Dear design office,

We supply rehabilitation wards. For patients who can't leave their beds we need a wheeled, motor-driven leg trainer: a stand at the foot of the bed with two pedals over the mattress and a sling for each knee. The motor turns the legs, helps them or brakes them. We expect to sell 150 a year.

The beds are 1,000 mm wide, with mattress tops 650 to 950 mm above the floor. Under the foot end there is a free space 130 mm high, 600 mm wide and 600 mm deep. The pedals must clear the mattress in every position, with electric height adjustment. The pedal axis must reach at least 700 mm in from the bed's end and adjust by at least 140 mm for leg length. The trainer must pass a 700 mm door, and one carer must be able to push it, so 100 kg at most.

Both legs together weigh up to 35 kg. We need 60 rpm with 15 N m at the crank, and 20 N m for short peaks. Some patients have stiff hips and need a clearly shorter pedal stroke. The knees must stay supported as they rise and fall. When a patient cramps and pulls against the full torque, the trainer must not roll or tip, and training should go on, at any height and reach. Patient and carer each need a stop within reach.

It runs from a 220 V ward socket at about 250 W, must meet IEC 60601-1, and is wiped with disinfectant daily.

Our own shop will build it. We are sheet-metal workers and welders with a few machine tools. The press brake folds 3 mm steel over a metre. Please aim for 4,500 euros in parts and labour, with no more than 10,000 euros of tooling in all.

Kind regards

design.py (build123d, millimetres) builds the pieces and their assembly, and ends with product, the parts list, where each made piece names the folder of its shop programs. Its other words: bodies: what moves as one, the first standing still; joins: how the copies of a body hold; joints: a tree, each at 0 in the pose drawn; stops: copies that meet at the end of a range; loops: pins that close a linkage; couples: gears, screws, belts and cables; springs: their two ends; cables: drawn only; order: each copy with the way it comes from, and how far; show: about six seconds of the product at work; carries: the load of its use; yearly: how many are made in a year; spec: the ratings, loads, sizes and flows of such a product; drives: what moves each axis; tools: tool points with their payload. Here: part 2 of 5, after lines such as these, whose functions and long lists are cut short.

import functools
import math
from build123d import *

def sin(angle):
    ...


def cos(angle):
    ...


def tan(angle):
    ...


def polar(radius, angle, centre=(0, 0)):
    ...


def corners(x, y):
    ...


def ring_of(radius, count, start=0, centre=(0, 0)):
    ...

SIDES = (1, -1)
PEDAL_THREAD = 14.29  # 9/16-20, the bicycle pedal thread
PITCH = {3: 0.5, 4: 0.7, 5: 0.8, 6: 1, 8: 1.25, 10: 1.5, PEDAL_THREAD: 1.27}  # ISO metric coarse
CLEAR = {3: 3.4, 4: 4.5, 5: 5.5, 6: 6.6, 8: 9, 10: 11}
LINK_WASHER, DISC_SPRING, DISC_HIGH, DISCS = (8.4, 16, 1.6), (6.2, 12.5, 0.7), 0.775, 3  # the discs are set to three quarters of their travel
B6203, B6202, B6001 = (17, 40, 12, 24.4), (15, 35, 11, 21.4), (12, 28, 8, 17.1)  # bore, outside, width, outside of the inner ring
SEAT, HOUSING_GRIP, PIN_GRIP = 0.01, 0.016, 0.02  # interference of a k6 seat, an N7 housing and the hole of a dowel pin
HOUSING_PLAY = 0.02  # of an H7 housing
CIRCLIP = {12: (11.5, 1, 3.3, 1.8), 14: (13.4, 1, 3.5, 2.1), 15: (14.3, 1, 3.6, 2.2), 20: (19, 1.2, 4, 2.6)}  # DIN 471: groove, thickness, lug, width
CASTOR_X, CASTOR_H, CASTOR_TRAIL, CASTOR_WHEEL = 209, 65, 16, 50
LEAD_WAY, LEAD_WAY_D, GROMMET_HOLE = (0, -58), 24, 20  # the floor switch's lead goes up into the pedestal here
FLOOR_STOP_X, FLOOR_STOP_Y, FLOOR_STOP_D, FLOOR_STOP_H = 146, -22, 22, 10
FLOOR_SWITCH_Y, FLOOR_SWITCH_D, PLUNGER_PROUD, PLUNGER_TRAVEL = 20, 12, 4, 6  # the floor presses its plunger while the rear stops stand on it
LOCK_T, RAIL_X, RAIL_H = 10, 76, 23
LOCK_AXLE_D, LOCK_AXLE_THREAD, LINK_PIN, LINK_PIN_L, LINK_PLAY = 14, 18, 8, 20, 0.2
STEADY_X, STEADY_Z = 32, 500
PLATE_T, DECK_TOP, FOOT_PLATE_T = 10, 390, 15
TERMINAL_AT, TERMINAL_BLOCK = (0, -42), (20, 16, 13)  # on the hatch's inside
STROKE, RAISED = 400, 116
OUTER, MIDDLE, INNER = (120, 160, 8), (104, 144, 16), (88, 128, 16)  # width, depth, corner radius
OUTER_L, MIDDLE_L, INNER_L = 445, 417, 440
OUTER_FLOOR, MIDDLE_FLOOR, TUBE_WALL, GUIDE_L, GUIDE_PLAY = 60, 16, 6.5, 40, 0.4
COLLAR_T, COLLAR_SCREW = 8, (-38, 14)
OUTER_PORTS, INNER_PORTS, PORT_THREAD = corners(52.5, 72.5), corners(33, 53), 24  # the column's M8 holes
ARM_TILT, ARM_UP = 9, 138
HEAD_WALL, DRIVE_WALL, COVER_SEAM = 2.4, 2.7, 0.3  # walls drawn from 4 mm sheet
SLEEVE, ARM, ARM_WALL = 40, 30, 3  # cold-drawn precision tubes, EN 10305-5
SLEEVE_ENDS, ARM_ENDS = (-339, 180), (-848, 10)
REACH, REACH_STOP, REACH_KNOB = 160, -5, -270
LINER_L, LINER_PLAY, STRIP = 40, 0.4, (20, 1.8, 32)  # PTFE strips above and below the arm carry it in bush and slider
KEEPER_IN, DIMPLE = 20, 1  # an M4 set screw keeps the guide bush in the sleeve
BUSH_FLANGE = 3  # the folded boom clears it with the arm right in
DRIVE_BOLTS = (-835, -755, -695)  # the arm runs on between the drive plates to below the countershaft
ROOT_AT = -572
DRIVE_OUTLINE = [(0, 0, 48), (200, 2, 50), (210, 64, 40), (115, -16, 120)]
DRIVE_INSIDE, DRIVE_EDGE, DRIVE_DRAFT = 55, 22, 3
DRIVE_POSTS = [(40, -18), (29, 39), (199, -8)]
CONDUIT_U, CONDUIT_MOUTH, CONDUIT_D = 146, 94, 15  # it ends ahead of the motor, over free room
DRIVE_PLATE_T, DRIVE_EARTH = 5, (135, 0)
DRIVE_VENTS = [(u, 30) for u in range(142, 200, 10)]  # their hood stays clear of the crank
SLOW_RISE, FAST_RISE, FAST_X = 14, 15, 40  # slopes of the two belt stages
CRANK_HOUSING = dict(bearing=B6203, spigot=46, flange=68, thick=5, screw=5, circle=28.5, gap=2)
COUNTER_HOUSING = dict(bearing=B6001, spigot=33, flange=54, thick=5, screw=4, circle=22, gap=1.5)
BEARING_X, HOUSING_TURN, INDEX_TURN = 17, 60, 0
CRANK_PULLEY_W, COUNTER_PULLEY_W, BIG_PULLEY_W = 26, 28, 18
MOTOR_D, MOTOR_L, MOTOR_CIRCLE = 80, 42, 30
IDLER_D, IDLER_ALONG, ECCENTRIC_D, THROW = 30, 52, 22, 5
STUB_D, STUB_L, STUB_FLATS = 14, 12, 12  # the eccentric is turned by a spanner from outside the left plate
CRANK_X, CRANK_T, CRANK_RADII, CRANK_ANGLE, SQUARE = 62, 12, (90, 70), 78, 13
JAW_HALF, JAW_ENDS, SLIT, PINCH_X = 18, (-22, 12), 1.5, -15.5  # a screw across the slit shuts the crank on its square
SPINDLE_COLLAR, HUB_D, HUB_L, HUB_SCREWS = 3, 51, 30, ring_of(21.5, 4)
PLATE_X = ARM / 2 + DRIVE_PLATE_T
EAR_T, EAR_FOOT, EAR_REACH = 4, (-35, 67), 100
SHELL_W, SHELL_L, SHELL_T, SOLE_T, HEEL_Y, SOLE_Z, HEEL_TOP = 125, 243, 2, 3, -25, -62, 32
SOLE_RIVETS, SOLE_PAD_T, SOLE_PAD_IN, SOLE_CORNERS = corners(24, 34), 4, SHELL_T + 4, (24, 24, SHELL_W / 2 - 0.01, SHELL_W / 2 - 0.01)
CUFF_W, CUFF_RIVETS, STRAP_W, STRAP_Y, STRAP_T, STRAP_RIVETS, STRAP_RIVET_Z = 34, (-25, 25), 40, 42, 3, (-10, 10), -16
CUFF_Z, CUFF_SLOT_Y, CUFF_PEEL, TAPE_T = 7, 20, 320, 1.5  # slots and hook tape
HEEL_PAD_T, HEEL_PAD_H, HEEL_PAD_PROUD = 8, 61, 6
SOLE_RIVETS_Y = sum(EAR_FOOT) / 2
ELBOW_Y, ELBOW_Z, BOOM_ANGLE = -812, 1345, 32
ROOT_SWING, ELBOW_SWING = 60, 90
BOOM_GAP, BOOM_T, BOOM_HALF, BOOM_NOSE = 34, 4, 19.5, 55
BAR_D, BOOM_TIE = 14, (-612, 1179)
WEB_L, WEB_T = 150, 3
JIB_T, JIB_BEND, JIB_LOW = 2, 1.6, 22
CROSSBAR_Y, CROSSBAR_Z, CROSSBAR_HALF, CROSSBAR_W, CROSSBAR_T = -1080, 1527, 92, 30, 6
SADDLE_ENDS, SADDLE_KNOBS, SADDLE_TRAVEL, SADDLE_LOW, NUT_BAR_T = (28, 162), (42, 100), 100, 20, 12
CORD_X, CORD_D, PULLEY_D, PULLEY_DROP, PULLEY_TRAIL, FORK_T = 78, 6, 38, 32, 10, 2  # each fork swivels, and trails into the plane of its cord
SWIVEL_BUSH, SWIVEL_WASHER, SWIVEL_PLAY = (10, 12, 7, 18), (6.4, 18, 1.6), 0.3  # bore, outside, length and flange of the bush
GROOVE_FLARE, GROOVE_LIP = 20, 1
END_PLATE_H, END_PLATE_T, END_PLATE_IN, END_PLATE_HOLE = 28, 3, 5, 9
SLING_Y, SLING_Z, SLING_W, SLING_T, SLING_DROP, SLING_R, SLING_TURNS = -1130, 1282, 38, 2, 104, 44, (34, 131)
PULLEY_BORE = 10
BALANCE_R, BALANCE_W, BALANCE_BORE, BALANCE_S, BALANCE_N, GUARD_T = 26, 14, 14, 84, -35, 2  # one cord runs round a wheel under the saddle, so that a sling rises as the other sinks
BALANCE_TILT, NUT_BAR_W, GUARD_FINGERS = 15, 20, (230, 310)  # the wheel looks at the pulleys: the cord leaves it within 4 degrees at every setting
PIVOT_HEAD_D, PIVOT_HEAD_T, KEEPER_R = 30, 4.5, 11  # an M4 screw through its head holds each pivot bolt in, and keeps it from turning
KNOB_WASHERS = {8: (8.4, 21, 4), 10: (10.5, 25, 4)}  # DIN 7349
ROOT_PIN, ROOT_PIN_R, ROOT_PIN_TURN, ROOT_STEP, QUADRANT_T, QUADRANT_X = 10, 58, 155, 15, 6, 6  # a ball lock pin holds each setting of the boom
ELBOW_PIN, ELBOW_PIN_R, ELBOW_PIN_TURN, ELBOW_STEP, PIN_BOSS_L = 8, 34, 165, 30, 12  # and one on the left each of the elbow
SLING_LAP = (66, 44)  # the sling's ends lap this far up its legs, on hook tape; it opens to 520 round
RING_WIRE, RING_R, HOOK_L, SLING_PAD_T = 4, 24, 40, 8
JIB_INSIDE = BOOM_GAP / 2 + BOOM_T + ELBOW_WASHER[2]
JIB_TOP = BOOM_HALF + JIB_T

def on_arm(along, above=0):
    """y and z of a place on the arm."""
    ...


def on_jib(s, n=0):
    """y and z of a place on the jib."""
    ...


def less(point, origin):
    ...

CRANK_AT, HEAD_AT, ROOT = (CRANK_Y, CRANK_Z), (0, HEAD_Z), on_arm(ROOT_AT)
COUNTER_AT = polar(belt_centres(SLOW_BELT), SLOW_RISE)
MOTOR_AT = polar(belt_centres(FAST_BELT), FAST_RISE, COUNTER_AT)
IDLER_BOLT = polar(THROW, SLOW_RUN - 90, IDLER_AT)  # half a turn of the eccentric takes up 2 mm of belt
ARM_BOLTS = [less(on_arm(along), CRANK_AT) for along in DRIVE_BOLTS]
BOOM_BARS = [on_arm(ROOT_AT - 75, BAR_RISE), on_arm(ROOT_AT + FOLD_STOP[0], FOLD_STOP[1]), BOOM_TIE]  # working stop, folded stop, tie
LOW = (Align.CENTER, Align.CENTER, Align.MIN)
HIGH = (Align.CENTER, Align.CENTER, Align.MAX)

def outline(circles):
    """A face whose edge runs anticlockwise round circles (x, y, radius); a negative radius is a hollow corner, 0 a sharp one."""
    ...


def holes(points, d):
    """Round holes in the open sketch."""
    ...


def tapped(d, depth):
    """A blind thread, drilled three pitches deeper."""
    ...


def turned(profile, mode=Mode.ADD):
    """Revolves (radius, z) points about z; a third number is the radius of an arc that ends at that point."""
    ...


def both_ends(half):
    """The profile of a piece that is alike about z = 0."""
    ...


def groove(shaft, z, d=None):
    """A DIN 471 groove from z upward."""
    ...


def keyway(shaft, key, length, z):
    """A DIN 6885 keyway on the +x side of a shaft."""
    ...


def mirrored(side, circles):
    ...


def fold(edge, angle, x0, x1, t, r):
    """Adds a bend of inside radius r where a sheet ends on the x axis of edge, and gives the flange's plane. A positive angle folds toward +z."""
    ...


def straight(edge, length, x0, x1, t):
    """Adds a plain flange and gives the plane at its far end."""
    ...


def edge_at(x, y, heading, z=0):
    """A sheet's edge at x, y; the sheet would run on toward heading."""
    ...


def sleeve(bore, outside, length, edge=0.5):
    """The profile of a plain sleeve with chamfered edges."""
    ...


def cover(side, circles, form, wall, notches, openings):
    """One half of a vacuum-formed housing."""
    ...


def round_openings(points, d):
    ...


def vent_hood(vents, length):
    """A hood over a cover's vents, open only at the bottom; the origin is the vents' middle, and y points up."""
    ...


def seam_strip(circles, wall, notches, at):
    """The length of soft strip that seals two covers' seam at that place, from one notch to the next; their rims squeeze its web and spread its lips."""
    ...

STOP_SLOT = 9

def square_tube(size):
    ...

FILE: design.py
def make_arm_sleeve():
    with BuildPart() as tube:
        with BuildSketch(Plane.XY.offset(SLEEVE_ENDS[0])):
            add(square_tube(SLEEVE))
        extrude(amount=SLEEVE_ENDS[1] - SLEEVE_ENDS[0])
        with BuildSketch(Plane.YZ.offset(-SLEEVE / 2)):
            with Locations((0, REACH_STOP + REACH / 2)):
                SlotOverall(REACH + 8.5, STOP_SLOT, rotation=90)
            with Locations((0, REACH_KNOB)):
                Circle(CLEAR[8] / 2)
            with Locations((0, SLEEVE_ENDS[0] + KEEPER_IN)):
                Circle(4 / 2)
        extrude(amount=ARM_WALL + 1, mode=Mode.SUBTRACT)
    return tube.part


CLAMP_BOSS = sleeve(8, 20, 12)


def make_clamp_boss():
    with BuildPart() as boss:
        turned(CLAMP_BOSS)
    return boss.part


def make_arm():
    with BuildPart() as tube:
        with BuildSketch(Plane.XY.offset(ARM_ENDS[0])):
            add(square_tube(ARM))
        extrude(amount=ARM_ENDS[1] - ARM_ENDS[0])
        with Locations(*[Plane.YZ.shift_origin((0, 0, z)) for z in DRIVE_BOLTS]):
            Hole(8.2 / 2)
        with Locations(Plane.YZ.shift_origin((0, 0, ROOT_AT))):
            Hole(10.2 / 2)
        with Locations(Plane((-ARM / 2, 0, REACH_STOP), z_dir=(-1, 0, 0))):
            Hole(5.1 / 2, ARM_WALL + 1)
    return tube.part


STOP_BLOCK_L, STOP_BLOCK_T = 18, 8  # it lies 6 inside the tube's end, for the weld


def make_stop_block():  # welded into the arm's tail, it takes the stop screw's thread
    with BuildPart() as block:
        with BuildSketch():
            RectangleRounded(STOP_BLOCK_L, STOP_BLOCK_L, 2)
            holes([(0, 0)], 5)
        extrude(amount=STOP_BLOCK_T)
    return block.part


SLEEVE_BORE = SLEEVE - 2 * ARM_WALL
LINER = SLEEVE_BORE - LINER_PLAY


def strip_windows(z):
    with Locations((0, 0, z)):
        Box(STRIP[0] + 0.3, SLEEVE, STRIP[2] + 0.3, mode=Mode.SUBTRACT)


def make_slide_strip():
    with BuildPart() as strip:
        Box(*STRIP)
    return strip.part


def make_guide_bush():
    with BuildPart() as bush:
        with BuildSketch():
            RectangleRounded(SLEEVE + 2, SLEEVE + 2, 6)
        extrude(amount=-BUSH_FLANGE)
        chamfer(bush.edges().group_by(Axis.Z)[0], 1.5)
        with BuildSketch():  # a slip fit in the sleeve
            RectangleRounded(LINER, LINER, 2.4)
        extrude(amount=LINER_L)
        chamfer(bush.edges().group_by(Axis.Z)[-1], 0.6)
        with BuildSketch():
            RectangleRounded(ARM + 1.5 * LINER_PLAY, ARM + 2 * LINER_PLAY, 5)
        extrude(amount=LINER_L, both=True, mode=Mode.SUBTRACT)
        strip_windows(LINER_L / 2)
        with Locations(Plane((-SLEEVE / 2, 0, KEEPER_IN), z_dir=(-1, 0, 0))):
            Hole(CLEAR[4] / 2, ARM_WALL + DIMPLE)
    return bush.part


def make_tail_slider():
    with BuildPart() as slider:
        with BuildSketch(Plane.XY.offset(3)):
            RectangleRounded(LINER, LINER - LINER_PLAY, 2.4)
        extrude(amount=-LINER_L - 3)
        chamfer(slider.edges().group_by(Axis.Z)[-1], 1)
        with BuildSketch():
            RectangleRounded(ARM + LINER_PLAY, ARM + LINER_PLAY, 5)
        extrude(amount=-LINER_L, mode=Mode.SUBTRACT)
        strip_windows(-LINER_L / 2)
        Hole(9)
        with Locations(Plane((-LINER / 2, 0, REACH_STOP - ARM_ENDS[1]), z_dir=(-1, 0, 0))):
            Hole(8.7 / 2, 4)
    return slider.part


# ---------------------------------------------------------------- pedal drive

HOUSINGS = ((CRANK_HOUSING, (0, 0)), (COUNTER_HOUSING, COUNTER_AT))
INDEX_AT = polar(CRANK_HOUSING["circle"], INDEX_TURN)
MOTOR_BOLTS = ring_of(MOTOR_CIRCLE, 4, FAST_RISE, MOTOR_AT)  # none lies under the belt


def drive_plate(side):
    low, back = less(on_arm(DRIVE_BOLTS[1] - 5, -3), CRANK_AT), less(on_arm(DRIVE_BOLTS[2] + 2, -2), CRANK_AT)
    with BuildPart() as plate:
        with BuildSketch():
            add(outline([(0, 0, 37), (*ARM_BOLTS[0], 15), (*low, 16), (*back, 14), (*MOTOR_AT, MOTOR_D / 2 + 2) if side > 0 else (135, 52, 12), (*IDLER_BOLT, 20)]))
            for housing, centre in HOUSINGS:
                holes([centre], housing["spigot"])
                holes(ring_of(housing["circle"], 3, HOUSING_TURN, centre), housing["screw"])
            holes(ARM_BOLTS, 8.2)
            holes([IDLER_BOLT], CLEAR[6] if side > 0 else STUB_D + 0.2)
            holes(DRIVE_POSTS, 4)
            if side > 0:  # the motor slides 1.5 each way to tighten its belt
                with Locations(MOTOR_AT):
                    SlotCenterToCenter(3, 30.2, rotation=FAST_RISE, mode=Mode.SUBTRACT)
                with Locations(*MOTOR_BOLTS):
                    SlotCenterToCenter(3, CLEAR[5], rotation=FAST_RISE, mode=Mode.SUBTRACT)
            else:
                holes([INDEX_AT], 5)
                holes([DRIVE_EARTH], 4)
                holes([MOTOR_AT], MOTOR_D + 6)
        extrude(amount=DRIVE_PLATE_T)
    return plate.part


def make_right_drive_plate():
    return drive_plate(1)


def make_left_drive_plate():
    return drive_plate(-1)


def housing_profile(bearing, spigot, flange, thick, gap, **_):
    seat, floor = (bearing[1] + HOUSING_PLAY) / 2, BEARING_X + bearing[2] + gap - PLATE_X  # H7 seat: the plate lifts off with its housings to change the belt
    pilot = spigot / 2 - 0.02
    return [(seat + 0.5, -4), (pilot - 0.5, -4), (pilot, -3.5), (pilot, 0), (flange / 2, 0), (flange / 2, thick - 0.5), (flange / 2 - 0.5, thick), (spigot / 2, thick),
            (spigot / 2, floor + 2.5), (spigot / 2 - 0.5, floor + 3), (seat - 3, floor + 3), (seat - 3, floor), (seat, floor), (seat, -3.5)]


def bearing_housing(housing, turns):
    with BuildPart() as body:
        turned(housing_profile(**housing))
        with Locations(*[polar(housing["circle"], turn) for turn in turns]):
            Hole(CLEAR[housing["screw"]] / 2)
    return body.part


def make_crank_housing():
    return bearing_housing(CRANK_HOUSING, [HOUSING_TURN + 120 * k for k in range(3)] + [INDEX_TURN])


def make_counter_housing():
    return bearing_housing(COUNTER_HOUSING, [HOUSING_TURN + 120 * k for k in range(3)])


CRANKSHAFT_END = CRANK_X + CRANK_T + 0.1  # the end screw draws its washer on the shaft, and only keeps the crank from coming off
CRANK_SEAT = (B6203[0] + SEAT) / 2
CRANKSHAFT = both_ends([*groove(20, CRANK_PULLEY_W / 2, 19.98), (9.99, BEARING_X - 0.4), (9.59, BEARING_X), (CRANK_SEAT, BEARING_X), (CRANK_SEAT, BEARING_X + 13), (8.45, BEARING_X + 13.5),
                        (8.45, CRANKSHAFT_END - 0.8), (7.65, CRANKSHAFT_END), (0, CRANKSHAFT_END)])
CRANK_KEY, COUNTER_KEY, BIG_KEY = (6, 20), (5, 20), (4, 16)  # width and length


def flats(across, z0, z1, count):
    with Locations((0, 0, (z0 + z1) / 2)):
        with PolarLocations(across / 2 + 10, count):
            Box(20, 40, abs(z1 - z0), mode=Mode.SUBTRACT)


def make_crankshaft():
    with BuildPart() as shaft:
        turned(CRANKSHAFT)
        keyway(20, *CRANK_KEY, 0)
        for s in SIDES:
            flats(SQUARE - 0.04, s * CRANK_X, s * CRANKSHAFT_END, 4)
            with Locations(Plane((0, 0, s * CRANKSHAFT_END), z_dir=(0, 0, s))):
                tapped(8, 18)
    return shaft.part


COUNTER_SEAT = (B6001[0] + SEAT) / 2
BIG_PULLEY_X = (FAST_X - BIG_PULLEY_W / 2, FAST_X + BIG_PULLEY_W / 2)
COUNTER_MIDDLE = both_ends([*groove(14, COUNTER_PULLEY_W / 2, 13.98), (6.99, BEARING_X), (COUNTER_SEAT, BEARING_X), (COUNTER_SEAT, BEARING_X + 8.5)])
COUNTERSHAFT = [(0, -BEARING_X - 9), (5.5, -BEARING_X - 9), *COUNTER_MIDDLE, (5.99, BEARING_X + 9), *groove(12, BIG_PULLEY_X[1], 11.98), (5.99, BIG_PULLEY_X[1] + 2.5), (5.49, BIG_PULLEY_X[1] + 3), (0, BIG_PULLEY_X[1] + 3)]


def make_countershaft():
    with BuildPart() as shaft:
        turned(COUNTERSHAFT)
        keyway(14, *COUNTER_KEY, 0)
        keyway(12, *BIG_KEY, FAST_X - 0.5)
    return shaft.part


PULLEY_SPACER = sleeve(12.1, 16, BIG_PULLEY_X[0] - BEARING_X - B6001[2], 0.3)


def make_pulley_spacer():
    with BuildPart() as spacer:
        turned(PULLEY_SPACER)
    return spacer.part


ELBOW_SPACER, BOOM_BAR = sleeve(8.2, 16, BOOM_GAP), sleeve(6, BAR_D, BOOM_GAP)
ECCENTRIC_COLLAR, STUB_FLATS_L = 2.4, STUB_L - DRIVE_PLATE_T - 0.5
ECCENTRIC = [(0, 0), (14, 0), (14, ECCENTRIC_COLLAR), (ECCENTRIC_D / 2 - 0.04, ECCENTRIC_COLLAR), (ECCENTRIC_D / 2 - 0.04, ARM - 0.5), (ECCENTRIC_D / 2 - 0.54, ARM), (0, ARM)]
IDLER = sleeve(ECCENTRIC_D, IDLER_D, ARM - ECCENTRIC_COLLAR - 0.4)


def make_eccentric():
    with BuildPart() as pin:
        turned(ECCENTRIC)
        with Locations((THROW, 0)):
            Cylinder(STUB_D / 2, STUB_L, align=HIGH)
            flats(STUB_FLATS, -STUB_L, STUB_FLATS_L - STUB_L, 2)
            Hole(6.2 / 2)
    return pin.part


def make_idler():
    with BuildPart() as roller:
        turned(IDLER)
    return roller.part


DRIVE_TUB = dict(height=DRIVE_INSIDE + DRIVE_WALL - COVER_SEAM, edge=DRIVE_EDGE, draft=DRIVE_DRAFT)
DRIVE_NOTCHES = [(*less(on_arm(-677), CRANK_AT), ARM_TILT, ARM + 2, 24, ARM / 2 + 1, False), (CONDUIT_U, 102, 90, CONDUIT_D + 1, 16, 8, True)]
DRIVE_OPENINGS = round_openings(DRIVE_POSTS, CLEAR[4]) + round_openings([(0, 0)], 19)
LEFT_DRIVE_OPENINGS = DRIVE_OPENINGS + [(p, 4, 44) for p in DRIVE_VENTS]


def make_right_drive_cover():
    return cover(1, DRIVE_OUTLINE, DRIVE_TUB, DRIVE_WALL, DRIVE_NOTCHES, DRIVE_OPENINGS)


def make_left_drive_cover():
    return cover(-1, DRIVE_OUTLINE, DRIVE_TUB, DRIVE_WALL, DRIVE_NOTCHES, LEFT_DRIVE_OPENINGS)


def make_drive_vent_hood():
    return vent_hood(DRIVE_VENTS, 44)


def make_nose_seam_strip():
    return seam_strip(DRIVE_OUTLINE, DRIVE_WALL, DRIVE_NOTCHES, (0, 0))


def make_tail_seam_strip():
    return seam_strip(DRIVE_OUTLINE, DRIVE_WALL, DRIVE_NOTCHES, DRIVE_OUTLINE[2][:2])


SQUARE_CORNERS = ring_of(SQUARE / 2 / cos(45), 4)


def crank_blank():
    (tail, nose), y = JAW_ENDS, JAW_HALF - 4
    with BuildPart() as blank:
        with BuildSketch():
            add(outline([(CRANK_RADII[0], 0, 14), (nose + 10, 21, -6), (nose - 4, y, 4), (tail + 1, JAW_HALF - 1, 1), (tail + 1, 1 - JAW_HALF, 1), (nose - 4, -y, 4), (nose + 10, -21, -6)]))
            holes([(r, 0) for r in CRANK_RADII], PEDAL_THREAD)
        extrude(amount=CRANK_T)
    return blank.part


PINCH_SEAT = Plane((PINCH_X, JAW_HALF, CRANK_T / 2), z_dir=(0, 1, 0))


def make_crank():  # the left crank and spindle have the same shape, and left-hand threads
    with BuildPart() as crank:
        add(crank_blank())
        with BuildSketch():
            Polygon(*SQUARE_CORNERS, align=None)
            Rectangle(-JAW_ENDS[0], SLIT, align=(Align.MAX, Align.CENTER))
        extrude(amount=CRANK_T, mode=Mode.SUBTRACT)
        with Locations(PINCH_SEAT):
            Hole(6 / 2)
            Hole(CLEAR[6] / 2, JAW_HALF)
    return crank.part


SPINDLE_RELIEF, SPINDLE_NECK, SPINDLE_KEY = 2.5, 12.6, (6, 7)  # a round relief, and a hexagon socket in the threaded end
SPINDLE_THREAD = (0.5 - CRANK_T, -SPINDLE_RELIEF)
SPINDLE_CLIP, SPINDLE_SEAT = SPINDLE_COLLAR + HUB_L, (B6202[0] + SEAT) / 2
SPINDLE = [(0, SPINDLE_THREAD[0]), (PEDAL_THREAD / 2 - 1, SPINDLE_THREAD[0]), (PEDAL_THREAD / 2, SPINDLE_THREAD[0] + 1), (PEDAL_THREAD / 2, 0), (10, 0), (10, SPINDLE_COLLAR),
           (SPINDLE_SEAT, SPINDLE_COLLAR), *groove(B6202[0], SPINDLE_CLIP, 2 * SPINDLE_SEAT), (SPINDLE_SEAT, SPINDLE_CLIP + 2.5), (SPINDLE_SEAT - 0.5, SPINDLE_CLIP + 3), (0, SPINDLE_CLIP + 3)]


def make_spindle():
    with BuildPart() as spindle:
        turned(SPINDLE)
        with Locations((0, 0, -SPINDLE_RELIEF / 2)):
            Torus((SPINDLE_NECK + SPINDLE_RELIEF) / 2, SPINDLE_RELIEF / 2, mode=Mode.SUBTRACT)
        with Locations(Plane((0, 0, SPINDLE_THREAD[0]), z_dir=(0, 0, -1))):
            Hole(SPINDLE_KEY[0] / 2, SPINDLE_KEY[1] + 1)
        hexagon(SPINDLE_KEY[0], SPINDLE_THREAD[0], SPINDLE_KEY[1], Mode.SUBTRACT)
    return spindle.part


HUB_BORE, HUB_SHOULDER = (B6202[1] - HOUSING_GRIP) / 2, 15
PEDAL_HUB = [(HUB_BORE + 0.5, 0), (HUB_D / 2 - 4, 0), (HUB_D / 2, 4), (HUB_D / 2, HUB_L - 0.5), (HUB_D / 2 - 0.5, HUB_L), (HUB_BORE + 0.5, HUB_L),
             (HUB_BORE, HUB_L - 0.5), (HUB_BORE, HUB_L - B6202[2]), (HUB_SHOULDER, HUB_L - B6202[2]), (HUB_SHOULDER, B6202[2]), (HUB_BORE, B6202[2]), (HUB_BORE, 0.5)]  # two 6202, N7


def make_pedal_hub():
    with BuildPart() as hub:
        turned(PEDAL_HUB)
        with Locations(*[(x, y, HUB_L) for x, y in HUB_SCREWS]):
            tapped(4, 10)
    return hub.part


# ---------------------------------------------------------------- foot shells


def ear(side):
    """The plate that hangs from the hub and reaches under the sole; z points outward."""
    low = SOLE_Z - SOLE_T + EAR_T
    span = sorted(side * y for y in EAR_FOOT)
    with BuildPart() as plate:
        with BuildSketch():
            add(outline(mirrored(side, [(EAR_FOOT[0], low, 0), (EAR_FOOT[1], low, 0), (8, -16, 36), (-45, 42, 19)])))
            holes([(0, 0)], 24)
        extrude(amount=EAR_T)
        with Locations(*[(x, y, EAR_T) for x, y in HUB_SCREWS]):
            CounterSinkHole(CLEAR[4] / 2, 4.5, counter_sink_angle=90)
        with BuildSketch(fold(edge_at(0, low, -90), 90, -span[1], -span[0], EAR_T, EAR_T)):
            add(outline([(-span[1], 0, 0), (-span[0], 0, 0), (-span[0] - 10, EAR_REACH - 14, 10), (10 - span[1], EAR_REACH - 14, 10)]))
            holes([(-side * (SOLE_RIVETS_Y + y), SHELL_W / 2 + x) for x, y in SOLE_RIVETS], 4.1)
        extrude(amount=EAR_T)
    return plate.part


def make_right_ear():
    return ear(1)


def make_left_ear():
    return ear(-1)


TOE_Y = HEEL_Y - SHELL_W / 2 + SHELL_L


def sole_outline(inset):
    half = SHELL_W / 2 - inset
    with BuildSketch() as sole:
        with Locations((0, (HEEL_Y + TOE_Y - inset - half) / 2)):
            Rectangle(2 * half, TOE_Y - inset - HEEL_Y + half)
        fillet(sole.vertices().group_by(Axis.Y)[-1], SOLE_CORNERS[0] - inset)
        fillet(sole.vertices().group_by(Axis.Y)[0], SOLE_CORNERS[-1] - inset)
    return sole.sketch


def make_sole():
    with BuildPart() as sole:
        with BuildSketch():
            add(sole_outline(0))
            holes([(x, SOLE_RIVETS_Y + y) for x, y in SOLE_RIVETS], 4.1)
        extrude(amount=SOLE_T)
    return sole.part


def make_sole_pad():
    with BuildPart() as pad:
        with BuildSketch():
            add(sole_outline(SOLE_PAD_IN))
            holes([(x, SOLE_RIVETS_Y + y) for x, y in SOLE_RIVETS], 10)
        extrude(amount=SOLE_PAD_T)
    return pad.part


def make_shell_wall():
    """Heel cup and side rims; the origin is the heel's centre on the sole."""
    outer, height, length = SHELL_W / 2, HEEL_TOP - SOLE_Z, TOE_Y - HEEL_Y - 26
    with BuildPart() as window:
        with BuildSketch(Plane.XZ):
            with Locations((outer, 22)):
                Rectangle(12, 30)
        revolve(revolution_arc=42)
        radial = window.edges().filter_by(GeomType.LINE).group_by(Axis.Z)
        fillet(radial[-1], 18)
        fillet(window.edges().filter_by(GeomType.LINE).group_by(Axis.Z)[0], 3)
    with BuildPart() as wall:
        with BuildSketch():
            Circle(outer)
            Circle(outer - SHELL_T, mode=Mode.SUBTRACT)
            Rectangle(SHELL_W, outer, align=(Align.CENTER, Align.MIN), mode=Mode.SUBTRACT)
        extrude(amount=height)
        with BuildSketch(Plane.YZ.offset(outer - SHELL_T), Plane.YZ.offset(-outer)):
            add(outline([(0, 0, 0), (length, 0, 0), (length - 22, 16, 22), (12, height - 60, 60), (0, height, 0)]))
            add(outline([(46, 11, 4), (112, 11, 4), (100, 24, 6), (58, 24, 6)]), mode=Mode.SUBTRACT)
            holes([(STRAP_Y - HEEL_Y + y, STRAP_RIVET_Z - SOLE_Z) for y in STRAP_RIVETS], 4.1)
            with Locations((CUFF_SLOT_Y + STRAP_T + 0.5, CUFF_Z - SOLE_Z)):
                RectangleRounded(2 * STRAP_T + 1, CUFF_W + 3, 1.5, mode=Mode.SUBTRACT)
        extrude(amount=SHELL_T)
        for s in SIDES:
            add(window.part.rotate(Axis.Z, -111 + s * 38), mode=Mode.SUBTRACT)
        with Locations(*[Plane((*polar(outer, turn - 90), CUFF_Z - SOLE_Z), z_dir=(*polar(1, turn - 90), 0)) for turn in CUFF_RIVETS]):
            Hole(4.1 / 2, 2 * SHELL_T)
    return wall.part


def heel_edge(radius, y):
    """On the +x side of the heel cup, heading for the heel; the sheet lies outside that radius."""
    return Plane((radius, y, 0), (0, 0, 1), (1, 0, 0))


def make_heel_pad():  # it lines the cup, covers the cuff's rivets and stands above the rim
    half, radius, side = HEEL_PAD_H / 2, SHELL_W / 2 - SHELL_T - HEEL_PAD_T, CUFF_SLOT_Y - 2
    with BuildPart() as pad:
        edge = straight(heel_edge(radius, side), side, -half, half, HEEL_PAD_T)
        straight(fold(edge, -180, -half, half, HEEL_PAD_T, radius), side, -half, half, HEEL_PAD_T)
    return pad.part


CUFF_START = CUFF_SLOT_Y - 4


def make_cuff():
    """Round the heel cup, through its slots across the ankle, and back on the hook tape to a loose tail; the origin is the heel's centre."""
    half, radius, lap = CUFF_W / 2, SHELL_W / 2, STRAP_T + TAPE_T
    runs = [((-180, radius), CUFF_SLOT_Y), ((-90, STRAP_T), SHELL_W + lap - 2 * STRAP_T), ((-90, STRAP_T), CUFF_SLOT_Y), ((CUFF_PEEL - 360, radius + lap), STRAP_T), ((135, 6), 50)]
    with BuildPart() as band:
        edge = straight(heel_edge(radius, CUFF_START), CUFF_START, -half, half, STRAP_T)
        for (angle, bend), length in runs:
            edge = straight(fold(edge, angle, -half, half, STRAP_T, bend), length, -half, half, STRAP_T)
        with Locations(*[Plane((*polar(radius + STRAP_T, turn - 90), 0), z_dir=(*polar(1, turn - 90), 0)) for turn in CUFF_RIVETS]):
            Hole(4.1 / 2, 2 * STRAP_T)
    return band.part


def make_cuff_hook_tape():  # sewn on the cuff's fixed end
    half, radius = CUFF_W / 2, SHELL_W / 2 + STRAP_T
    with BuildPart() as tape:
        fold(straight(heel_edge(radius, CUFF_START), CUFF_START, -half, half, TAPE_T), CUFF_PEEL - 360, -half, half, TAPE_T, radius)
    return tape.part


STRAP_X, STRAP_RISE, STRAP_BEND = SHELL_W / 2 - SHELL_T - STRAP_T, 32, 30
STRAP_CROWN = SHELL_W / 2 + STRAP_X - 2 * STRAP_BEND


def over_instep(rise, bend, end=()):
    """A strap that is riveted inside the -x rim and arches over the foot; the origin lies at its rivets' height."""
    half = STRAP_W / 2
    with BuildPart() as strap:
        edge = straight(Plane((-STRAP_X, 0, -10), (0, -1, 0), (-1, 0, 0)), rise, -half, half, STRAP_T)
        for (angle, radius), length in [((-90, bend), STRAP_CROWN), *end]:
            edge = straight(fold(edge, angle, -half, half, STRAP_T, radius), length, -half, half, STRAP_T)
        with Locations(*[Plane((-STRAP_X, y, 0), z_dir=(1, 0, 0)) for y in STRAP_RIVETS]):
            Hole(4.1 / 2, STRAP_T)
    return strap.part


def make_instep_strap():  # loop-faced webbing, from the inner rim
    return over_instep(STRAP_RISE, STRAP_BEND, [((-90, STRAP_BEND), 16), ((72, 6), 88)])


def make_hook_strap():  # hook-faced webbing, from the outer rim: the instep strap closes on it
    return over_instep(STRAP_RISE + SHELL_T, STRAP_BEND - SHELL_T - STRAP_T)


# ---------------------------------------------------------------- boom


ROOT_HOLES = [polar(ROOT_PIN_R, ROOT_PIN_TURN - turn) for turn in range(0, ROOT_SWING + 1, ROOT_STEP)]  # along and above the arm, from the root
ELBOW_HOLES = [polar(ELBOW_PIN_R, ELBOW_PIN_TURN + turn) for turn in range(0, ELBOW_SWING + 1, ELBOW_STEP)]  # s and n
ROOT_PIN_AT = on_arm(ROOT_AT + ROOT_HOLES[0][0], ROOT_HOLES[0][1])


def boom_cheek(quadrant):
    def at(point, r):
        return *less(point, ROOT), r

    with BuildPart() as cheek:
        with BuildSketch():
            add(outline([at(ROOT, 29), at(on_jib(-196, BOOM_HALF - 150), 150), at(on_jib(BOOM_NOSE, BOOM_HALF - 6), 6), at(on_jib(14, -BOOM_HALF + 30), 30),
                         at(on_jib(-150, -BOOM_HALF - 62), -62), at(BOOM_BARS[0], 13)]))
            if quadrant:
                add(outline([at(on_jib(*p), 10) for p in ((14, -8), ELBOW_HOLES[-1], ELBOW_HOLES[-2], (-44, -8))]))
                holes([less(on_jib(*p), ROOT) for p in ELBOW_HOLES], ELBOW_PIN + 0.1)
            else:
                holes([(0, KEEPER_R)], 4)
            holes([less(p, ROOT) for p in BOOM_BARS], CLEAR[6])
            holes([(0, 0), less(ROOT_PIN_AT, ROOT)], 10.2)
            holes([less(on_jib(0), ROOT)], 8.2)
        extrude(amount=BOOM_T)
    return cheek.part


def make_boom_cheek():
    return boom_cheek(False)


def make_left_boom_cheek():
    return boom_cheek(True)


def make_root_quadrant():  # two stand on the arm between the cheeks, clear of the stop bars
    rim = ROOT_PIN_R + 10
    with BuildPart() as quadrant:
        with BuildSketch():
            add(outline([(-rim - 2, ARM / 2, 0), (-12, ARM / 2, 0), (-9, 43.5, -3), (2, 52, 3), (5, rim + 2, 0), (-rim - 2, rim + 2, 0)]))
            Circle(rim, mode=Mode.INTERSECT)
            holes(ROOT_HOLES, ROOT_PIN + 0.2)
        extrude(amount=QUADRANT_T)
    return quadrant.part


PIN_BOSS = sleeve(ELBOW_PIN + 0.1, 16, PIN_BOSS_L)


def make_pin_boss():
    with BuildPart() as boss:
        turned(PIN_BOSS)
    return boss.part


def make_boom_web():
    with BuildPart() as web:
        with BuildSketch():
            Rectangle(BOOM_GAP, WEB_L)
            with GridLocations(0, 28, 1, 5):
                SlotOverall(18, 10, rotation=90, mode=Mode.SUBTRACT)
        extrude(amount=WEB_T)
    return web.part


def make_boom_bar():
    with BuildPart() as bar:
        turned(BOOM_BAR)
    return bar.part


def make_elbow_spacer():
    with BuildPart() as spacer:
        turned(ELBOW_SPACER)
    return spacer.part


ROOT_GRIP, ELBOW_GRIP = BOOM_GAP + 2 * BOOM_T, 2 * (JIB_INSIDE + JIB_T + BOOM_T)


def pivot_thread(d, grip):
    """The shank is plain through all walls; the thread runs out under the knob's washer."""
    return -round(grip + KNOB_WASHERS[d][2] + 1.5 * d), -grip - 0.5


def pivot_profile(d, grip):
    tip, r = pivot_thread(d, grip)[0], PIVOT_HEAD_D / 2
    return [(0, tip), (d / 2 - 1, tip), (d / 2, tip + 1), (d / 2, 0), (r, 0), (r, PIVOT_HEAD_T - 0.5), (r - 0.5, PIVOT_HEAD_T), (0, PIVOT_HEAD_T)]


def pivot_bolt(d, grip):
    with BuildPart() as bolt:
        turned(pivot_profile(d, grip))
        with Locations((KEEPER_R, 0)):
            Hole(CLEAR[4] / 2)
    return bolt.part


def make_root_bolt():
    return pivot_bolt(10, ROOT_GRIP)


def make_elbow_bolt():
    return pivot_bolt(8, ELBOW_GRIP)


def make_elbow_doubler():  # on each wall of the jib; the left one takes the bolt's keeper screw
    with BuildPart() as plate:
        with BuildSketch():
            add(outline([(0, 0, 13), (KEEPER_R, 0, 7)]))
            holes([(0, 0)], 8.2)
            holes([(KEEPER_R, 0)], 4)
        extrude(amount=BOOM_T)
    return plate.part


def level(n):
    """Where the jib's line n meets the crossbar's underside."""
    return (CROSSBAR_Z - ELBOW_Z - n * cos(BOOM_ANGLE)) / sin(BOOM_ANGLE)


JIB_TIP = [(level(3) - 26, -JIB_LOW), (level(3), 3)]


def make_jib_end_plate():
    with BuildPart() as plate:
        with BuildSketch():
            Rectangle(2 * JIB_INSIDE, END_PLATE_H, align=(Align.CENTER, Align.MIN))
            holes([(0, END_PLATE_H / 2)], END_PLATE_HOLE)
        extrude(amount=END_PLATE_T)
    return plate.part

def make_jib():
    """A channel, open below; y runs along it from the elbow."""
    half, flat_top = JIB_INSIDE - JIB_BEND, BOOM_HALF - JIB_BEND
    start, end = BOOM_HALF * tan(ELBOW_SWING / 2), level(JIB_TOP)  # the web's near edge is the elbow's upper stop
    with BuildPart() as jib:
        with BuildSketch(Plane.XY.offset(BOOM_HALF)):
            with Locations((0, (start + end) / 2)):
                Rectangle(2 * half, end - start)
            with Locations((0, (sum(SADDLE_KNOBS) + SADDLE_TRAVEL) / 2)):
                SlotOverall(SADDLE_KNOBS[1] - SADDLE_KNOBS[0] + SADDLE_TRAVEL + 8, 8.4, rotation=90, mode=Mode.SUBTRACT)
        extrude(amount=JIB_T)
        for s in SIDES:
            tail = [(*ELBOW_HOLES[0], 9)] * (s > 0)  # it carries the elbow's pin on the left
            side = [(start, flat_top, 0), (start - 3, flat_top - 2, 0), *tail, (0, -3, 19), *[(*corner, 0) for corner in JIB_TIP], (level(flat_top), flat_top, 0)]
            with BuildSketch(fold(edge_at(s * half, 0, 90 - s * 90, BOOM_HALF), -90, *sorted((-s * start, -s * end)), JIB_T, JIB_BEND)):
                add(outline(mirrored(-s, [(y, flat_top - n, r) for y, n, r in reversed(side)])))
                holes([(0, flat_top)], 8.2)
                for y, n, _ in tail:
                    holes([(-s * y, flat_top - n)], ELBOW_PIN + 0.1)
            extrude(amount=JIB_T)
    return jib.part


SADDLE_INSIDE, SADDLE_BEND = JIB_INSIDE + JIB_T + 0.4, 2


def make_saddle():
    half, drop = SADDLE_INSIDE - SADDLE_BEND, JIB_TOP - SADDLE_BEND + SADDLE_LOW
    near, far = SADDLE_ENDS
    with BuildPart() as saddle:
        with BuildSketch(Plane.XY.offset(JIB_TOP)):
            with Locations((0, (near + far) / 2)):
                Rectangle(2 * half, far - near)
            holes([(0, y) for y in SADDLE_KNOBS], CLEAR[8])
        extrude(amount=JIB_T)
        for s in SIDES:
            with BuildSketch(fold(edge_at(s * half, 0, 90 - s * 90, JIB_TOP), -90, *sorted((-s * near, -s * far)), JIB_T, SADDLE_BEND)):
                Polygon(*[(-s * y, d) for y, d in ((near, 0), (far, 0), (far, 12), (near + 50, drop), (near, drop))], align=None)
            extrude(amount=JIB_T)
    return saddle.part


BALANCE_FLANGE, BALANCE_THREAD = 3, 16
BALANCE_POST_L = BALANCE_W + 0.4 + BALANCE_FLANGE
BALANCE_SEAT = polar(BALANCE_POST_L - BALANCE_W / 2 - 0.2, 90 + BALANCE_TILT, (BALANCE_S, BALANCE_N))
NUT_BAR_SEATS = [Plane((s, BOOM_HALF, NUT_BAR_W / 2), z_dir=(0, 1, 0)) for s in SADDLE_KNOBS] + [Plane((*BALANCE_SEAT, NUT_BAR_W / 2), z_dir=(*polar(1, BALANCE_TILT - 90), 0))]


def make_nut_bar():  # drawn in s and n; its leg carries the balance wheel
    near, far, under = SADDLE_KNOBS[0] - 12, SADDLE_KNOBS[1] + 12, BOOM_HALF - NUT_BAR_T

    def flank(side):
        rise = under - 4 - polar(side * 14, BALANCE_TILT, BALANCE_SEAT)[1]
        return [(*polar(side * 10, BALANCE_TILT, BALANCE_SEAT), 0), (*polar(rise / cos(BALANCE_TILT), 90 + BALANCE_TILT, polar(side * 14, BALANCE_TILT, BALANCE_SEAT)), -4)]

    with BuildPart() as bar:
        with BuildSketch():
            add(outline([(far - 2, BOOM_HALF - 2, 2), (near + 2, BOOM_HALF - 2, 2), (near + 2, under + 2, 2), *reversed(flank(-1)), *flank(1), (far - 2, under + 2, 2)]))
        extrude(amount=NUT_BAR_W)
        with Locations(*NUT_BAR_SEATS[:2]):
            Hole(8 / 2, NUT_BAR_T)
        with Locations(NUT_BAR_SEATS[2]):
            tapped(8, BALANCE_THREAD)
    return bar.part


def make_crossbar():
    with BuildPart() as bar:
        with BuildSketch():
            RectangleRounded(2 * CROSSBAR_HALF, CROSSBAR_W, 8)
            holes([(s * CORD_X, 0) for s in SIDES], SWIVEL_BUSH[1])
        extrude(amount=CROSSBAR_T)
    return bar.part


FORK_INSIDE = 17


def make_pulley_fork():
    half = FORK_INSIDE / 2 - FORK_T
    with BuildPart() as fork:
        with BuildSketch(Plane.XY.offset(-FORK_T)):
            Rectangle(2 * half, 18)
            holes([(0, 0)], 6.2)
        extrude(amount=FORK_T)
        for s in SIDES:
            with BuildSketch(fold(edge_at(s * half, 0, 90 - s * 90, -FORK_T), -90, -9, 9, FORK_T, FORK_T)):
                add(outline([(-9, 0, 0), (9, 0, 0), (-s * PULLEY_TRAIL, PULLEY_DROP - 2 * FORK_T, 9)]))
                holes([(-s * PULLEY_TRAIL, PULLEY_DROP - 2 * FORK_T)], 6.2)
            extrude(amount=FORK_T)
    return fork.part


SWIVEL_L = SWIVEL_BUSH[2] + SWIVEL_PLAY
SWIVEL_SLEEVE = sleeve(6.2, SWIVEL_BUSH[0] - 0.04, SWIVEL_L, 0.3)


def make_swivel_sleeve():  # clamped between fork and washer, it turns in the bush
    with BuildPart() as bush:
        turned(SWIVEL_SLEEVE)
    return bush.part


def sheave(bore, rim, width, pitch_r, rope):
    """The profile of a wheel with a round groove for a cord, flared and with round lips."""
    r, w, centre = rope / 2 + 0.5, width / 2, pitch_r + 0.5
    lip = rim - GROOVE_LIP, (r + GROOVE_LIP + (rim - GROOVE_LIP - centre) * sin(GROOVE_FLARE)) / cos(GROOVE_FLARE)
    (x0, z0), (x1, z1) = polar(r, 90 + GROOVE_FLARE, (centre, 0)), polar(GROOVE_LIP, GROOVE_FLARE - 90, lip)
    return [(bore / 2 + 0.5, -w), (rim - 0.5, -w), (rim, 0.5 - w), (rim, -lip[1]), (x1, -z1, -GROOVE_LIP), (x0, -z0), (centre - r, 0, r), (x0, z0, r), (x1, z1), (rim, lip[1], -GROOVE_LIP),
            (rim, w - 0.5), (rim - 0.5, w), (bore / 2 + 0.5, w), (bore / 2, w - 0.5), (bore / 2, 0.5 - w)]


CORD_PULLEY = sheave(PULLEY_BORE, PULLEY_D / 2, FORK_INSIDE - 1, PULLEY_D / 2 - 3, CORD_D)
PULLEY_SLEEVE = sleeve(6.2, PULLEY_BORE - 0.1, FORK_INSIDE, 0.3)


def make_pulley_sleeve():
    with BuildPart() as bush:
        turned(PULLEY_SLEEVE)
    return bush.part


def make_cord_pulley():
    with BuildPart() as wheel:
        turned(CORD_PULLEY)
    return wheel.part


BALANCE_RIM, BALANCE_JOURNAL = BALANCE_R + 4, BALANCE_BORE / 2 - 0.08
BALANCE_WHEEL = sheave(BALANCE_BORE, BALANCE_RIM, BALANCE_W, BALANCE_R, CORD_D)
BALANCE_POST = [(4.75, 0), (BALANCE_JOURNAL - 0.5, 0), (BALANCE_JOURNAL, 0.5), (BALANCE_JOURNAL, BALANCE_W + 0.4), (10, BALANCE_W + 0.4), (10, BALANCE_POST_L - 0.5), (9.5, BALANCE_POST_L),
                (4.75, BALANCE_POST_L), (4.25, BALANCE_POST_L - 0.5), (4.25, 0.5)]


def make_balance_wheel():
    with BuildPart() as wheel:
        turned(BALANCE_WHEEL)
    return wheel.part


def make_balance_post():
    with BuildPart() as post:
        turned(BALANCE_POST)
    return post.part


def make_cord_guard():  # two fingers behind the balance wheel, where a taut cord lies deep in the groove, keep a slack one on
    reach, half = BALANCE_RIM + 1.5 - GUARD_T, 7
    with BuildPart() as guard:
        with BuildSketch():
            Circle(12)
            holes([(0, 0)], CLEAR[8])
        extrude(amount=GUARD_T)
        for heading in GUARD_FINGERS:
            edge = straight(edge_at(*polar(6, heading), heading), reach - 6, -half, half, GUARD_T)
            straight(fold(edge, 90, -half, half, GUARD_T, GUARD_T), BALANCE_W - GUARD_T, -half, half, GUARD_T)
    return guard.part


SLING_BEND, SLING_GAP = 3, 0.4
SLING_TOP = RING_WIRE / 2 - SLING_BEND  # centre of the eye round the ring's bar
NECK_X, NECK_REACH = SLING_BEND + SLING_T + SLING_GAP / 2, math.hypot(2 * SLING_BEND + SLING_T, SLING_T)  # the legs are sewn together under the eye
NECK_LEAN = math.degrees(math.acos(NECK_X / NECK_REACH) - math.atan2(SLING_T, 2 * SLING_BEND + SLING_T))
NECK_UP = SLING_DROP - math.sqrt(NECK_REACH**2 - NECK_X**2)
SLING_BOWS = (SLING_R - SLING_T, SLING_R + TAPE_T)  # the right leg runs on into the inner bow, the left one into the outer
SLING_LEGS = [math.sqrt(NECK_X**2 + NECK_UP**2 - (bow + SLING_BEND + SLING_T) ** 2) for bow in SLING_BOWS]
SLING_LEANS = [math.degrees(math.atan2(bow + SLING_BEND + SLING_T, leg) - math.atan2(NECK_X, NECK_UP)) for bow, leg in zip(SLING_BOWS, SLING_LEGS)]
SLING_WRAP = -180 - sum(SLING_LEANS)


def sling_edge(up, radius=SLING_R):
    """On a sling's left leg, so far above its bow of that radius, heading down."""
    lean = SLING_LEANS[1]
    x, z = polar(up, 90 - lean, polar(radius, 180 - lean, (0, SLING_TOP - SLING_DROP)))
    return Plane((x, 0, z), (0, 1, 0), (-cos(lean), 0, sin(lean)))


def sling_layer(radius, thick, runs, up=SLING_LAP[0]):
    half = SLING_W / 2
    with BuildPart() as layer:
        edge = straight(sling_edge(up, radius), up, -half, half, thick)
        for (angle, bend), length in runs:
            edge = straight(fold(edge, angle, -half, half, thick, bend), length, -half, half, thick)
    return layer.part


def make_sling():
    """An open band of loop-faced webbing: both ends wrap under the knee, one over the other."""
    right, left = ((lean + NECK_LEAN, SLING_BEND) for lean in SLING_LEANS)
    return sling_layer(SLING_BOWS[0], SLING_T, [((SLING_WRAP, SLING_BOWS[0]), SLING_LEGS[0]), (right, SLING_T), ((-180 - 2 * NECK_LEAN, SLING_BEND), SLING_T), (left, SLING_LEGS[1]), ((SLING_WRAP, SLING_BOWS[1]), SLING_LAP[1])])


def make_sling_hook_tape():  # sewn on the inner end
    return sling_layer(SLING_R, TAPE_T, [((SLING_WRAP, SLING_R), SLING_LAP[1])])


def make_sling_pad():
    radius = SLING_BOWS[0] - SLING_PAD_T
    return sling_layer(radius, SLING_PAD_T, [((SLING_WRAP, radius), SLING_LAP[1])], SLING_LAP[1])


# ---------------------------------------------------------------- standard parts

CAP_HEAD = {3: (5.5, 2.5), 4: (7, 3), 5: (8.5, 4), 6: (10, 5), 8: (13, 6), 10: (16, 8)}  # ISO 4762: head, key
BUTTON_HEAD = {4: (7.6, 2.2, 2.5), 5: (9.5, 2.75, 3), 6: (10.5, 3.3, 4), 8: (14, 4.4, 5)}  # ISO 7380: head, height, key
HEXAGON = {3: (5.5, 2.4), 4: (7, 3.2), 5: (8, 4.7), 6: (10, 5.2), 8: (13, 6.8), 10: (16, 8.4)}  # ISO 4032: across flats, height
SERRATED_T = 0.5  # DIN 6798 A, M4
LOCK_NUT = {5: 6.2, 6: 7, 8: 9.2, 10: 11.4}  # ISO 7040: height
STAR_KNOB = {8: (40, 26, 14, 13, 14), 10: (50, 34, 18, 17, 18)}  # DIN 6336: across, high, hub, hub's height, depth of thread


def shank(d, length):
    end = 0.6 * PITCH[d]
    return [(0, -length), (d / 2 - end, -length), (d / 2, end - length)]


def hexagon(across, z, height, mode=Mode.ADD):
    with BuildSketch(Plane.XY.offset(z)) as section:
        RegularPolygon(across / 2, 6, major_radius=False)
    extrude(section.sketch, amount=height, mode=mode)


def nut_body(across, height):
    corner = across / 2 / cos(30)
    turned([(0, 0), (across / 2, 0), (corner + 0.1, across / 15), (corner + 0.1, height - across / 15), (across / 2, height), (0, height)])
    hexagon(across, 0, height, Mode.INTERSECT)


@functools.cache
def make_cap_screw(d, length):
    head, key = CAP_HEAD[d]
    with BuildPart() as screw:
        turned([*shank(d, length), (d / 2, 0), (head / 2, 0), (head / 2, 0.9 * d), (head / 2 - 0.1 * d, d), (0, d)])
        hexagon(key, d, -0.55 * d, Mode.SUBTRACT)
    return screw.part


@functools.cache
def make_button_screw(d, length):
    head, high, key = BUTTON_HEAD[d]
    with BuildPart() as screw:
        turned([*shank(d, length), (d / 2, 0), (head / 2, 0), (head / 2, 0.15 * high), (0.62 * key, high, -0.62 * head), (0, high)])
        hexagon(key, high, -0.6 * high, Mode.SUBTRACT)
    return screw.part


def make_countersunk_screw(d, length):
    with BuildPart() as screw:
        turned([*shank(d, length), (d / 2, -0.62 * d), (1.12 * d, 0), (0, 0)])
        hexagon(BUTTON_HEAD[d][2], 0, -0.44 * d, Mode.SUBTRACT)
    return screw.part


def make_set_screw(d, length):
    with BuildPart() as screw:
        turned([*shank(d, length), (d / 2, 0), (0, 0)])
        hexagon(d / 2, 0, -0.4 * length, Mode.SUBTRACT)
    return screw.part


@functools.cache
def make_nut(d, locking=True):
    across, height = HEXAGON[d]
    with BuildPart() as nut:
        nut_body(across, height)
        if locking:
            turned([(0, height), (0.47 * across, height), (0.4 * across, LOCK_NUT[d]), (0, LOCK_NUT[d])])
        Hole(d / 2)
    return nut.part


@functools.cache
def make_ring(bore, outside, thickness):
    """A washer, a bearing ring or, without a bore, a disc or pin."""
    with BuildPart() as ring:
        Cylinder(outside / 2, thickness, align=LOW)
        if bore:
            Hole(bore / 2)
    return ring.part


def make_inner_ring(bearing):
    return make_ring(bearing[0], bearing[3], bearing[2])


def make_outer_ring(bearing):
    return make_ring(bearing[3] + 0.1, bearing[1], bearing[2])


@functools.cache
def make_rivet(grip):
    with BuildPart() as rivet:
        turned([(0, -grip - 2.4), (3.5, -grip, -3.75), (2, -grip), (2, 0), (3.5, 0), (0, 2.4, -3.75)])
    return rivet.part


@functools.cache
def make_circlip(shaft):
    root, thick, lug, width = CIRCLIP[shaft]
    with BuildPart() as clip:
        with BuildSketch():
            with Locations((0, 0.2 * width)):
                Circle(root / 2 + 0.8 * width)
            with Locations((0, -0.3 * root)):
                Rectangle(3 * lug, root, align=(Align.CENTER, Align.MAX))
            Circle(root / 2 + lug, mode=Mode.INTERSECT)
            Circle(root / 2, mode=Mode.SUBTRACT)
            Rectangle(lug, 2 * root, align=(Align.CENTER, Align.MAX), mode=Mode.SUBTRACT)
            holes([(s * lug, -math.sqrt((root / 2 + lug / 2) ** 2 - lug**2)) for s in SIDES], 1.7)
        extrude(amount=thick)
    return clip.part


def make_key(width, length):
    with BuildPart() as bar:
        with BuildSketch():
            SlotOverall(length, width)
        extrude(amount=width)
        chamfer(bar.edges().group_by(Axis.Z)[0] + bar.edges().group_by(Axis.Z)[-1], 0.2)
    return bar.part


def make_standoff(d, length, stud):
    with BuildPart() as post:
        nut_body(HEXAGON[d][0], length)
        turned([*shank(d, stud), (d / 2, 0), (0, 0)])
        with Locations((0, 0, length)):
            Hole(d / 2, min(length - 2, 2.5 * d))
    return post.part


@functools.cache
def make_star_knob(d, stud=0):
    across, high, hub, hub_h, bore = STAR_KNOB[d]
    with BuildPart() as knob:
        with BuildSketch(Plane.XY.offset(hub_h)) as star:
            Circle(across / 2)
            holes(ring_of(0.56 * across, 7), 0.3 * across)
            fillet(star.vertices(), 0.06 * across)
        extrude(amount=high - hub_h)
        with Locations((0, 0, high - 0.9 * across)):
            Sphere(0.9 * across, mode=Mode.INTERSECT)
        Cylinder(hub / 2, hub_h, align=LOW)
        if stud:
            turned([*shank(d, stud), (d / 2, 0), (0, 0)])
        else:
            Cylinder(d / 2, bore, align=LOW, mode=Mode.SUBTRACT)
    return knob.part


GROMMET_LIP, CONDUIT_RING = 2, (CONDUIT_D, 21, 5)


@functools.cache
def make_grommet(panel, hole=GROMMET_HOLE, bore=15):
    rim, waist, top, foot = hole / 2 + (2.5 if panel < 3 else 1.5), hole / 2, GROMMET_LIP, -panel - GROMMET_LIP
    with BuildPart() as grommet:
        turned([(bore / 2, foot), (rim - 0.8, foot), (rim, foot + 0.8), (rim, -panel), (waist, -panel), (waist, 0), (rim, 0), (rim, top - 0.8), (rim - 0.8, top), (bore / 2, top)])
    return grommet.part


def make_swivel_bush():
    bore, outside, length, flange = SWIVEL_BUSH
    wall = (outside - bore) / 2
    with BuildPart() as bush:
        turned([(bore / 2, wall - length), (outside / 2 - 0.2, wall - length), (outside / 2, wall - length + 0.6), (outside / 2, 0), (flange / 2, 0), (flange / 2, wall), (bore / 2, wall)])
    return bush.part


def make_hardened_pin(d, length):
    with BuildPart() as pin:
        turned([(0, 0), (d / 2 - 0.2, 0), (d / 2, 0.8), (d / 2, length - 0.4), (d / 2 - 0.4, length), (0, length)])
    return pin.part


SHOULDER_THREAD = (-2.6, -11)


@functools.cache
def make_shoulder_screw(length):
    neck, tip = SHOULDER_THREAD
    with BuildPart() as screw:
        turned([*shank(6, -tip), (3, neck), (2.3, neck), (2.3, 0), (LINK_PIN / 2, 0), (LINK_PIN / 2, length), (6.5, length), (6.5, length + 5), (6, length + 5.5), (0, length + 5.5)])
        hexagon(4, length + 5.5, -3.3, Mode.SUBTRACT)
    return screw.part


def make_disc_spring():
    bore, outside, thick = DISC_SPRING
    with BuildPart() as disc:
        turned([(bore / 2, DISC_HIGH - thick), (outside / 2, 0), (outside / 2, thick), (bore / 2, DISC_HIGH)])
    return disc.part


def make_wave_washer(size, high):
    bore, outside, thick = size

    def wave(d):
        return Edge.make_spline([(*polar(d / 2, turn), (high - thick) * (1 + cos(3 * turn)) / 2) for turn in range(0, 360, 10)], periodic=True)

    with BuildPart() as washer:
        extrude(Face.make_surface_from_curves(wave(bore), wave(outside)), amount=thick, dir=(0, 0, 1))
    return washer.part


def make_lock_pin(d, grip):  # its two balls are drawn in
    with BuildPart() as pin:
        with BuildSketch(Plane.XY.offset(2.5)):
            SlotOverall(40, 15)
        extrude(amount=15)
        fillet(pin.edges().group_by(Axis.Z)[-1], 2)
        turned([(0, -grip - d), (0.35 * d, -grip - d), (d / 2, -grip - 0.85 * d), (d / 2, 0), (d / 2 + 2, 0), (d / 2 + 2, 3), (4, 3), (4, 21.5), (0, 21.5)])
    return pin.part


def make_serrated_washer():
    with BuildPart() as washer:
        with BuildSketch():
            Circle(4)
            Circle(4.3 / 2, mode=Mode.SUBTRACT)
            with PolarLocations(4, 11):
                Rectangle(1.8, 0.4, mode=Mode.SUBTRACT)
        extrude(amount=SERRATED_T)
    return washer.part


# ---------------------------------------------------------------- bought units: base and column

CASTOR_AXLE = Location((CASTOR_TRAIL, 0, CASTOR_WHEEL / 2 - CASTOR_H), (90, 0, 0))


def make_castor_head():
    with BuildPart() as head:
        turned([(0, -6), (17, -6), (17, -3.5), (14, -2), (9, -2), (9, 0), (5, 0), (5, 9), (4, 10), (0, 10)])
    return head.part


def make_castor_fork():
    with BuildPart() as fork:
        with BuildSketch(Plane.XZ.offset(11), Plane.XZ.offset(-13)):
            add(outline([(-12, -8, 0), (CASTOR_TRAIL, CASTOR_WHEEL / 2 - CASTOR_H, 7), (14, -8, 0)]))
        extrude(amount=2)
        with Locations((0, 0, -6)):
            Cylinder(19, 3, align=HIGH)
        with Locations(CASTOR_AXLE):
            Cylinder(3, 28)
    return fork.part


def make_castor_wheel():
    r = CASTOR_WHEEL / 2
    with BuildPart() as wheel:
        turned([(3.05, -10.8), (7, -10.8), (7, -7), (r - 8, -7), (r - 7, -10), (r - 4, -10), (r, -6, -4), (r, 6), (r - 4, 10, -4), (r - 7, 10), (r - 8, 7), (7, 7), (7, 10.8), (3.05, 10.8)])
    return wheel.part


def make_floor_stop():
    r = FLOOR_STOP_D / 2
    with BuildPart() as foot:
        turned([(0, -FLOOR_STOP_H), (r - 2, -FLOOR_STOP_H), (r, 2 - FLOOR_STOP_H), (r, 0), (4, 0), (4, LOCK_T - 0.8), (3.2, LOCK_T), (0, LOCK_T)])
    return foot.part


SWITCH_ENDS, SWITCH_NUT_T = (-5, 28), 4  # from the beam's underside


def make_floor_switch():
    (nose, tail), r = SWITCH_ENDS, FLOOR_SWITCH_D / 2
    with BuildPart() as barrel:
        turned([(3.05, nose), (r - 0.6, nose), (r, nose + 0.6), (r, tail), (0, tail), (0, PLUNGER_TRAVEL + 2), (4.05, PLUNGER_TRAVEL + 2), (4.05, 0), (3.05, 0)])
    return barrel.part


def make_floor_plunger():
    tip = -FLOOR_STOP_H - PLUNGER_PROUD
    with BuildPart() as plunger:
        turned([(0, tip), (1, tip), (3, tip + 2, -2), (3, 0), (4, 0), (4, 2), (0, 2)])
    return plunger.part


def make_floor_switch_nut():
    with BuildPart() as nut:
        nut_body(17, SWITCH_NUT_T)
        Hole(FLOOR_SWITCH_D / 2)
    return nut.part


def make_terminal_block():
    length, _, height = TERMINAL_BLOCK
    with BuildPart() as block:
        Box(*TERMINAL_BLOCK, align=LOW)
        Hole(3.2 / 2)
        with Locations(*[(x, y, height) for x, y in corners(length / 4, 4.5)]):  # clamping screws
            Hole(2, 3)
    return block.part


def make_gland():
    with BuildPart() as gland:
        nut_body(19, 3.5)
        turned([(0, -8), (8, -8), (8, 0), (7.6, 3.5), (7.6, 5.5), (10.6, 5.5), (10.6, 19), (7.6, 25), (0, 25)])
        Hole(4.5)
    return gland.part


def make_gland_nut():
    with BuildPart() as nut:
        nut_body(22, 5)
        Hole(8)
    return nut.part


def column_prism(size, grow, z, length, mode=Mode.ADD):
    with BuildSketch(Plane.XY.offset(z)) as section:
        RectangleRounded(size[0] + 2 * grow, size[1] + 2 * grow, size[2] + grow)
    extrude(section.sketch, amount=length, mode=mode)


GUIDE_GAP = (OUTER[0] - MIDDLE[0]) / 2 - TUBE_WALL
STEADY_SEATS = [Plane((s * STEADY_X, side * OUTER[1] / 2, STEADY_Z - DECK_TOP), z_dir=(0, side, 0)) for side in SIDES for s in SIDES]
COLLAR_SEAT = Plane((COLLAR_SCREW[0], -OUTER[1] / 2, OUTER_L - COLLAR_SCREW[1]), z_dir=(0, -1, 0))


def guide_room(guest, floor, length):
    """The next tube's guide shoe runs from this tube's floor up to a shoulder; the column's motor, spindles and limit switches stay undrawn."""
    column_prism(guest, GUIDE_GAP, floor, STROKE / 2 + GUIDE_L, Mode.SUBTRACT)
    column_prism(guest, GUIDE_PLAY / 2, floor, length, Mode.SUBTRACT)


def make_outer_tube():
    with BuildPart() as tube:
        column_prism(OUTER, 0, 0, OUTER_L)
        guide_room(MIDDLE, OUTER_FLOOR, OUTER_L)
        with Locations(*[Plane((x, y, 0), z_dir=(0, 0, -1)) for x, y in OUTER_PORTS]):
            Hole(8 / 2, PORT_THREAD)
        with Locations(Plane((0, 0, 0), z_dir=(0, 0, -1))):  # socket for its plug
            Hole(16 / 2, 12)
        with Locations(*STEADY_SEATS):
            Hole(5 / 2, TUBE_WALL)
        with Locations(COLLAR_SEAT):
            Hole(4 / 2, TUBE_WALL)
    return tube.part


def make_middle_tube():
    with BuildPart() as tube:
        column_prism(MIDDLE, 0, 0, MIDDLE_L)
        column_prism(MIDDLE, GUIDE_GAP - GUIDE_PLAY / 2, 0, GUIDE_L)
        guide_room(INNER, MIDDLE_FLOOR, MIDDLE_L)
    return tube.part


def make_inner_tube():
    with BuildPart() as tube:
        column_prism(INNER, 0, 0, INNER_L)
        column_prism(INNER, GUIDE_GAP - GUIDE_PLAY / 2, 0, GUIDE_L)
        column_prism(INNER, -TUBE_WALL, 0, INNER_L - PORT_THREAD - 6, Mode.SUBTRACT)
        with Locations(*[(x, y, INNER_L) for x, y in INNER_PORTS]):
            Hole(8 / 2, PORT_THREAD)
    return tube.part
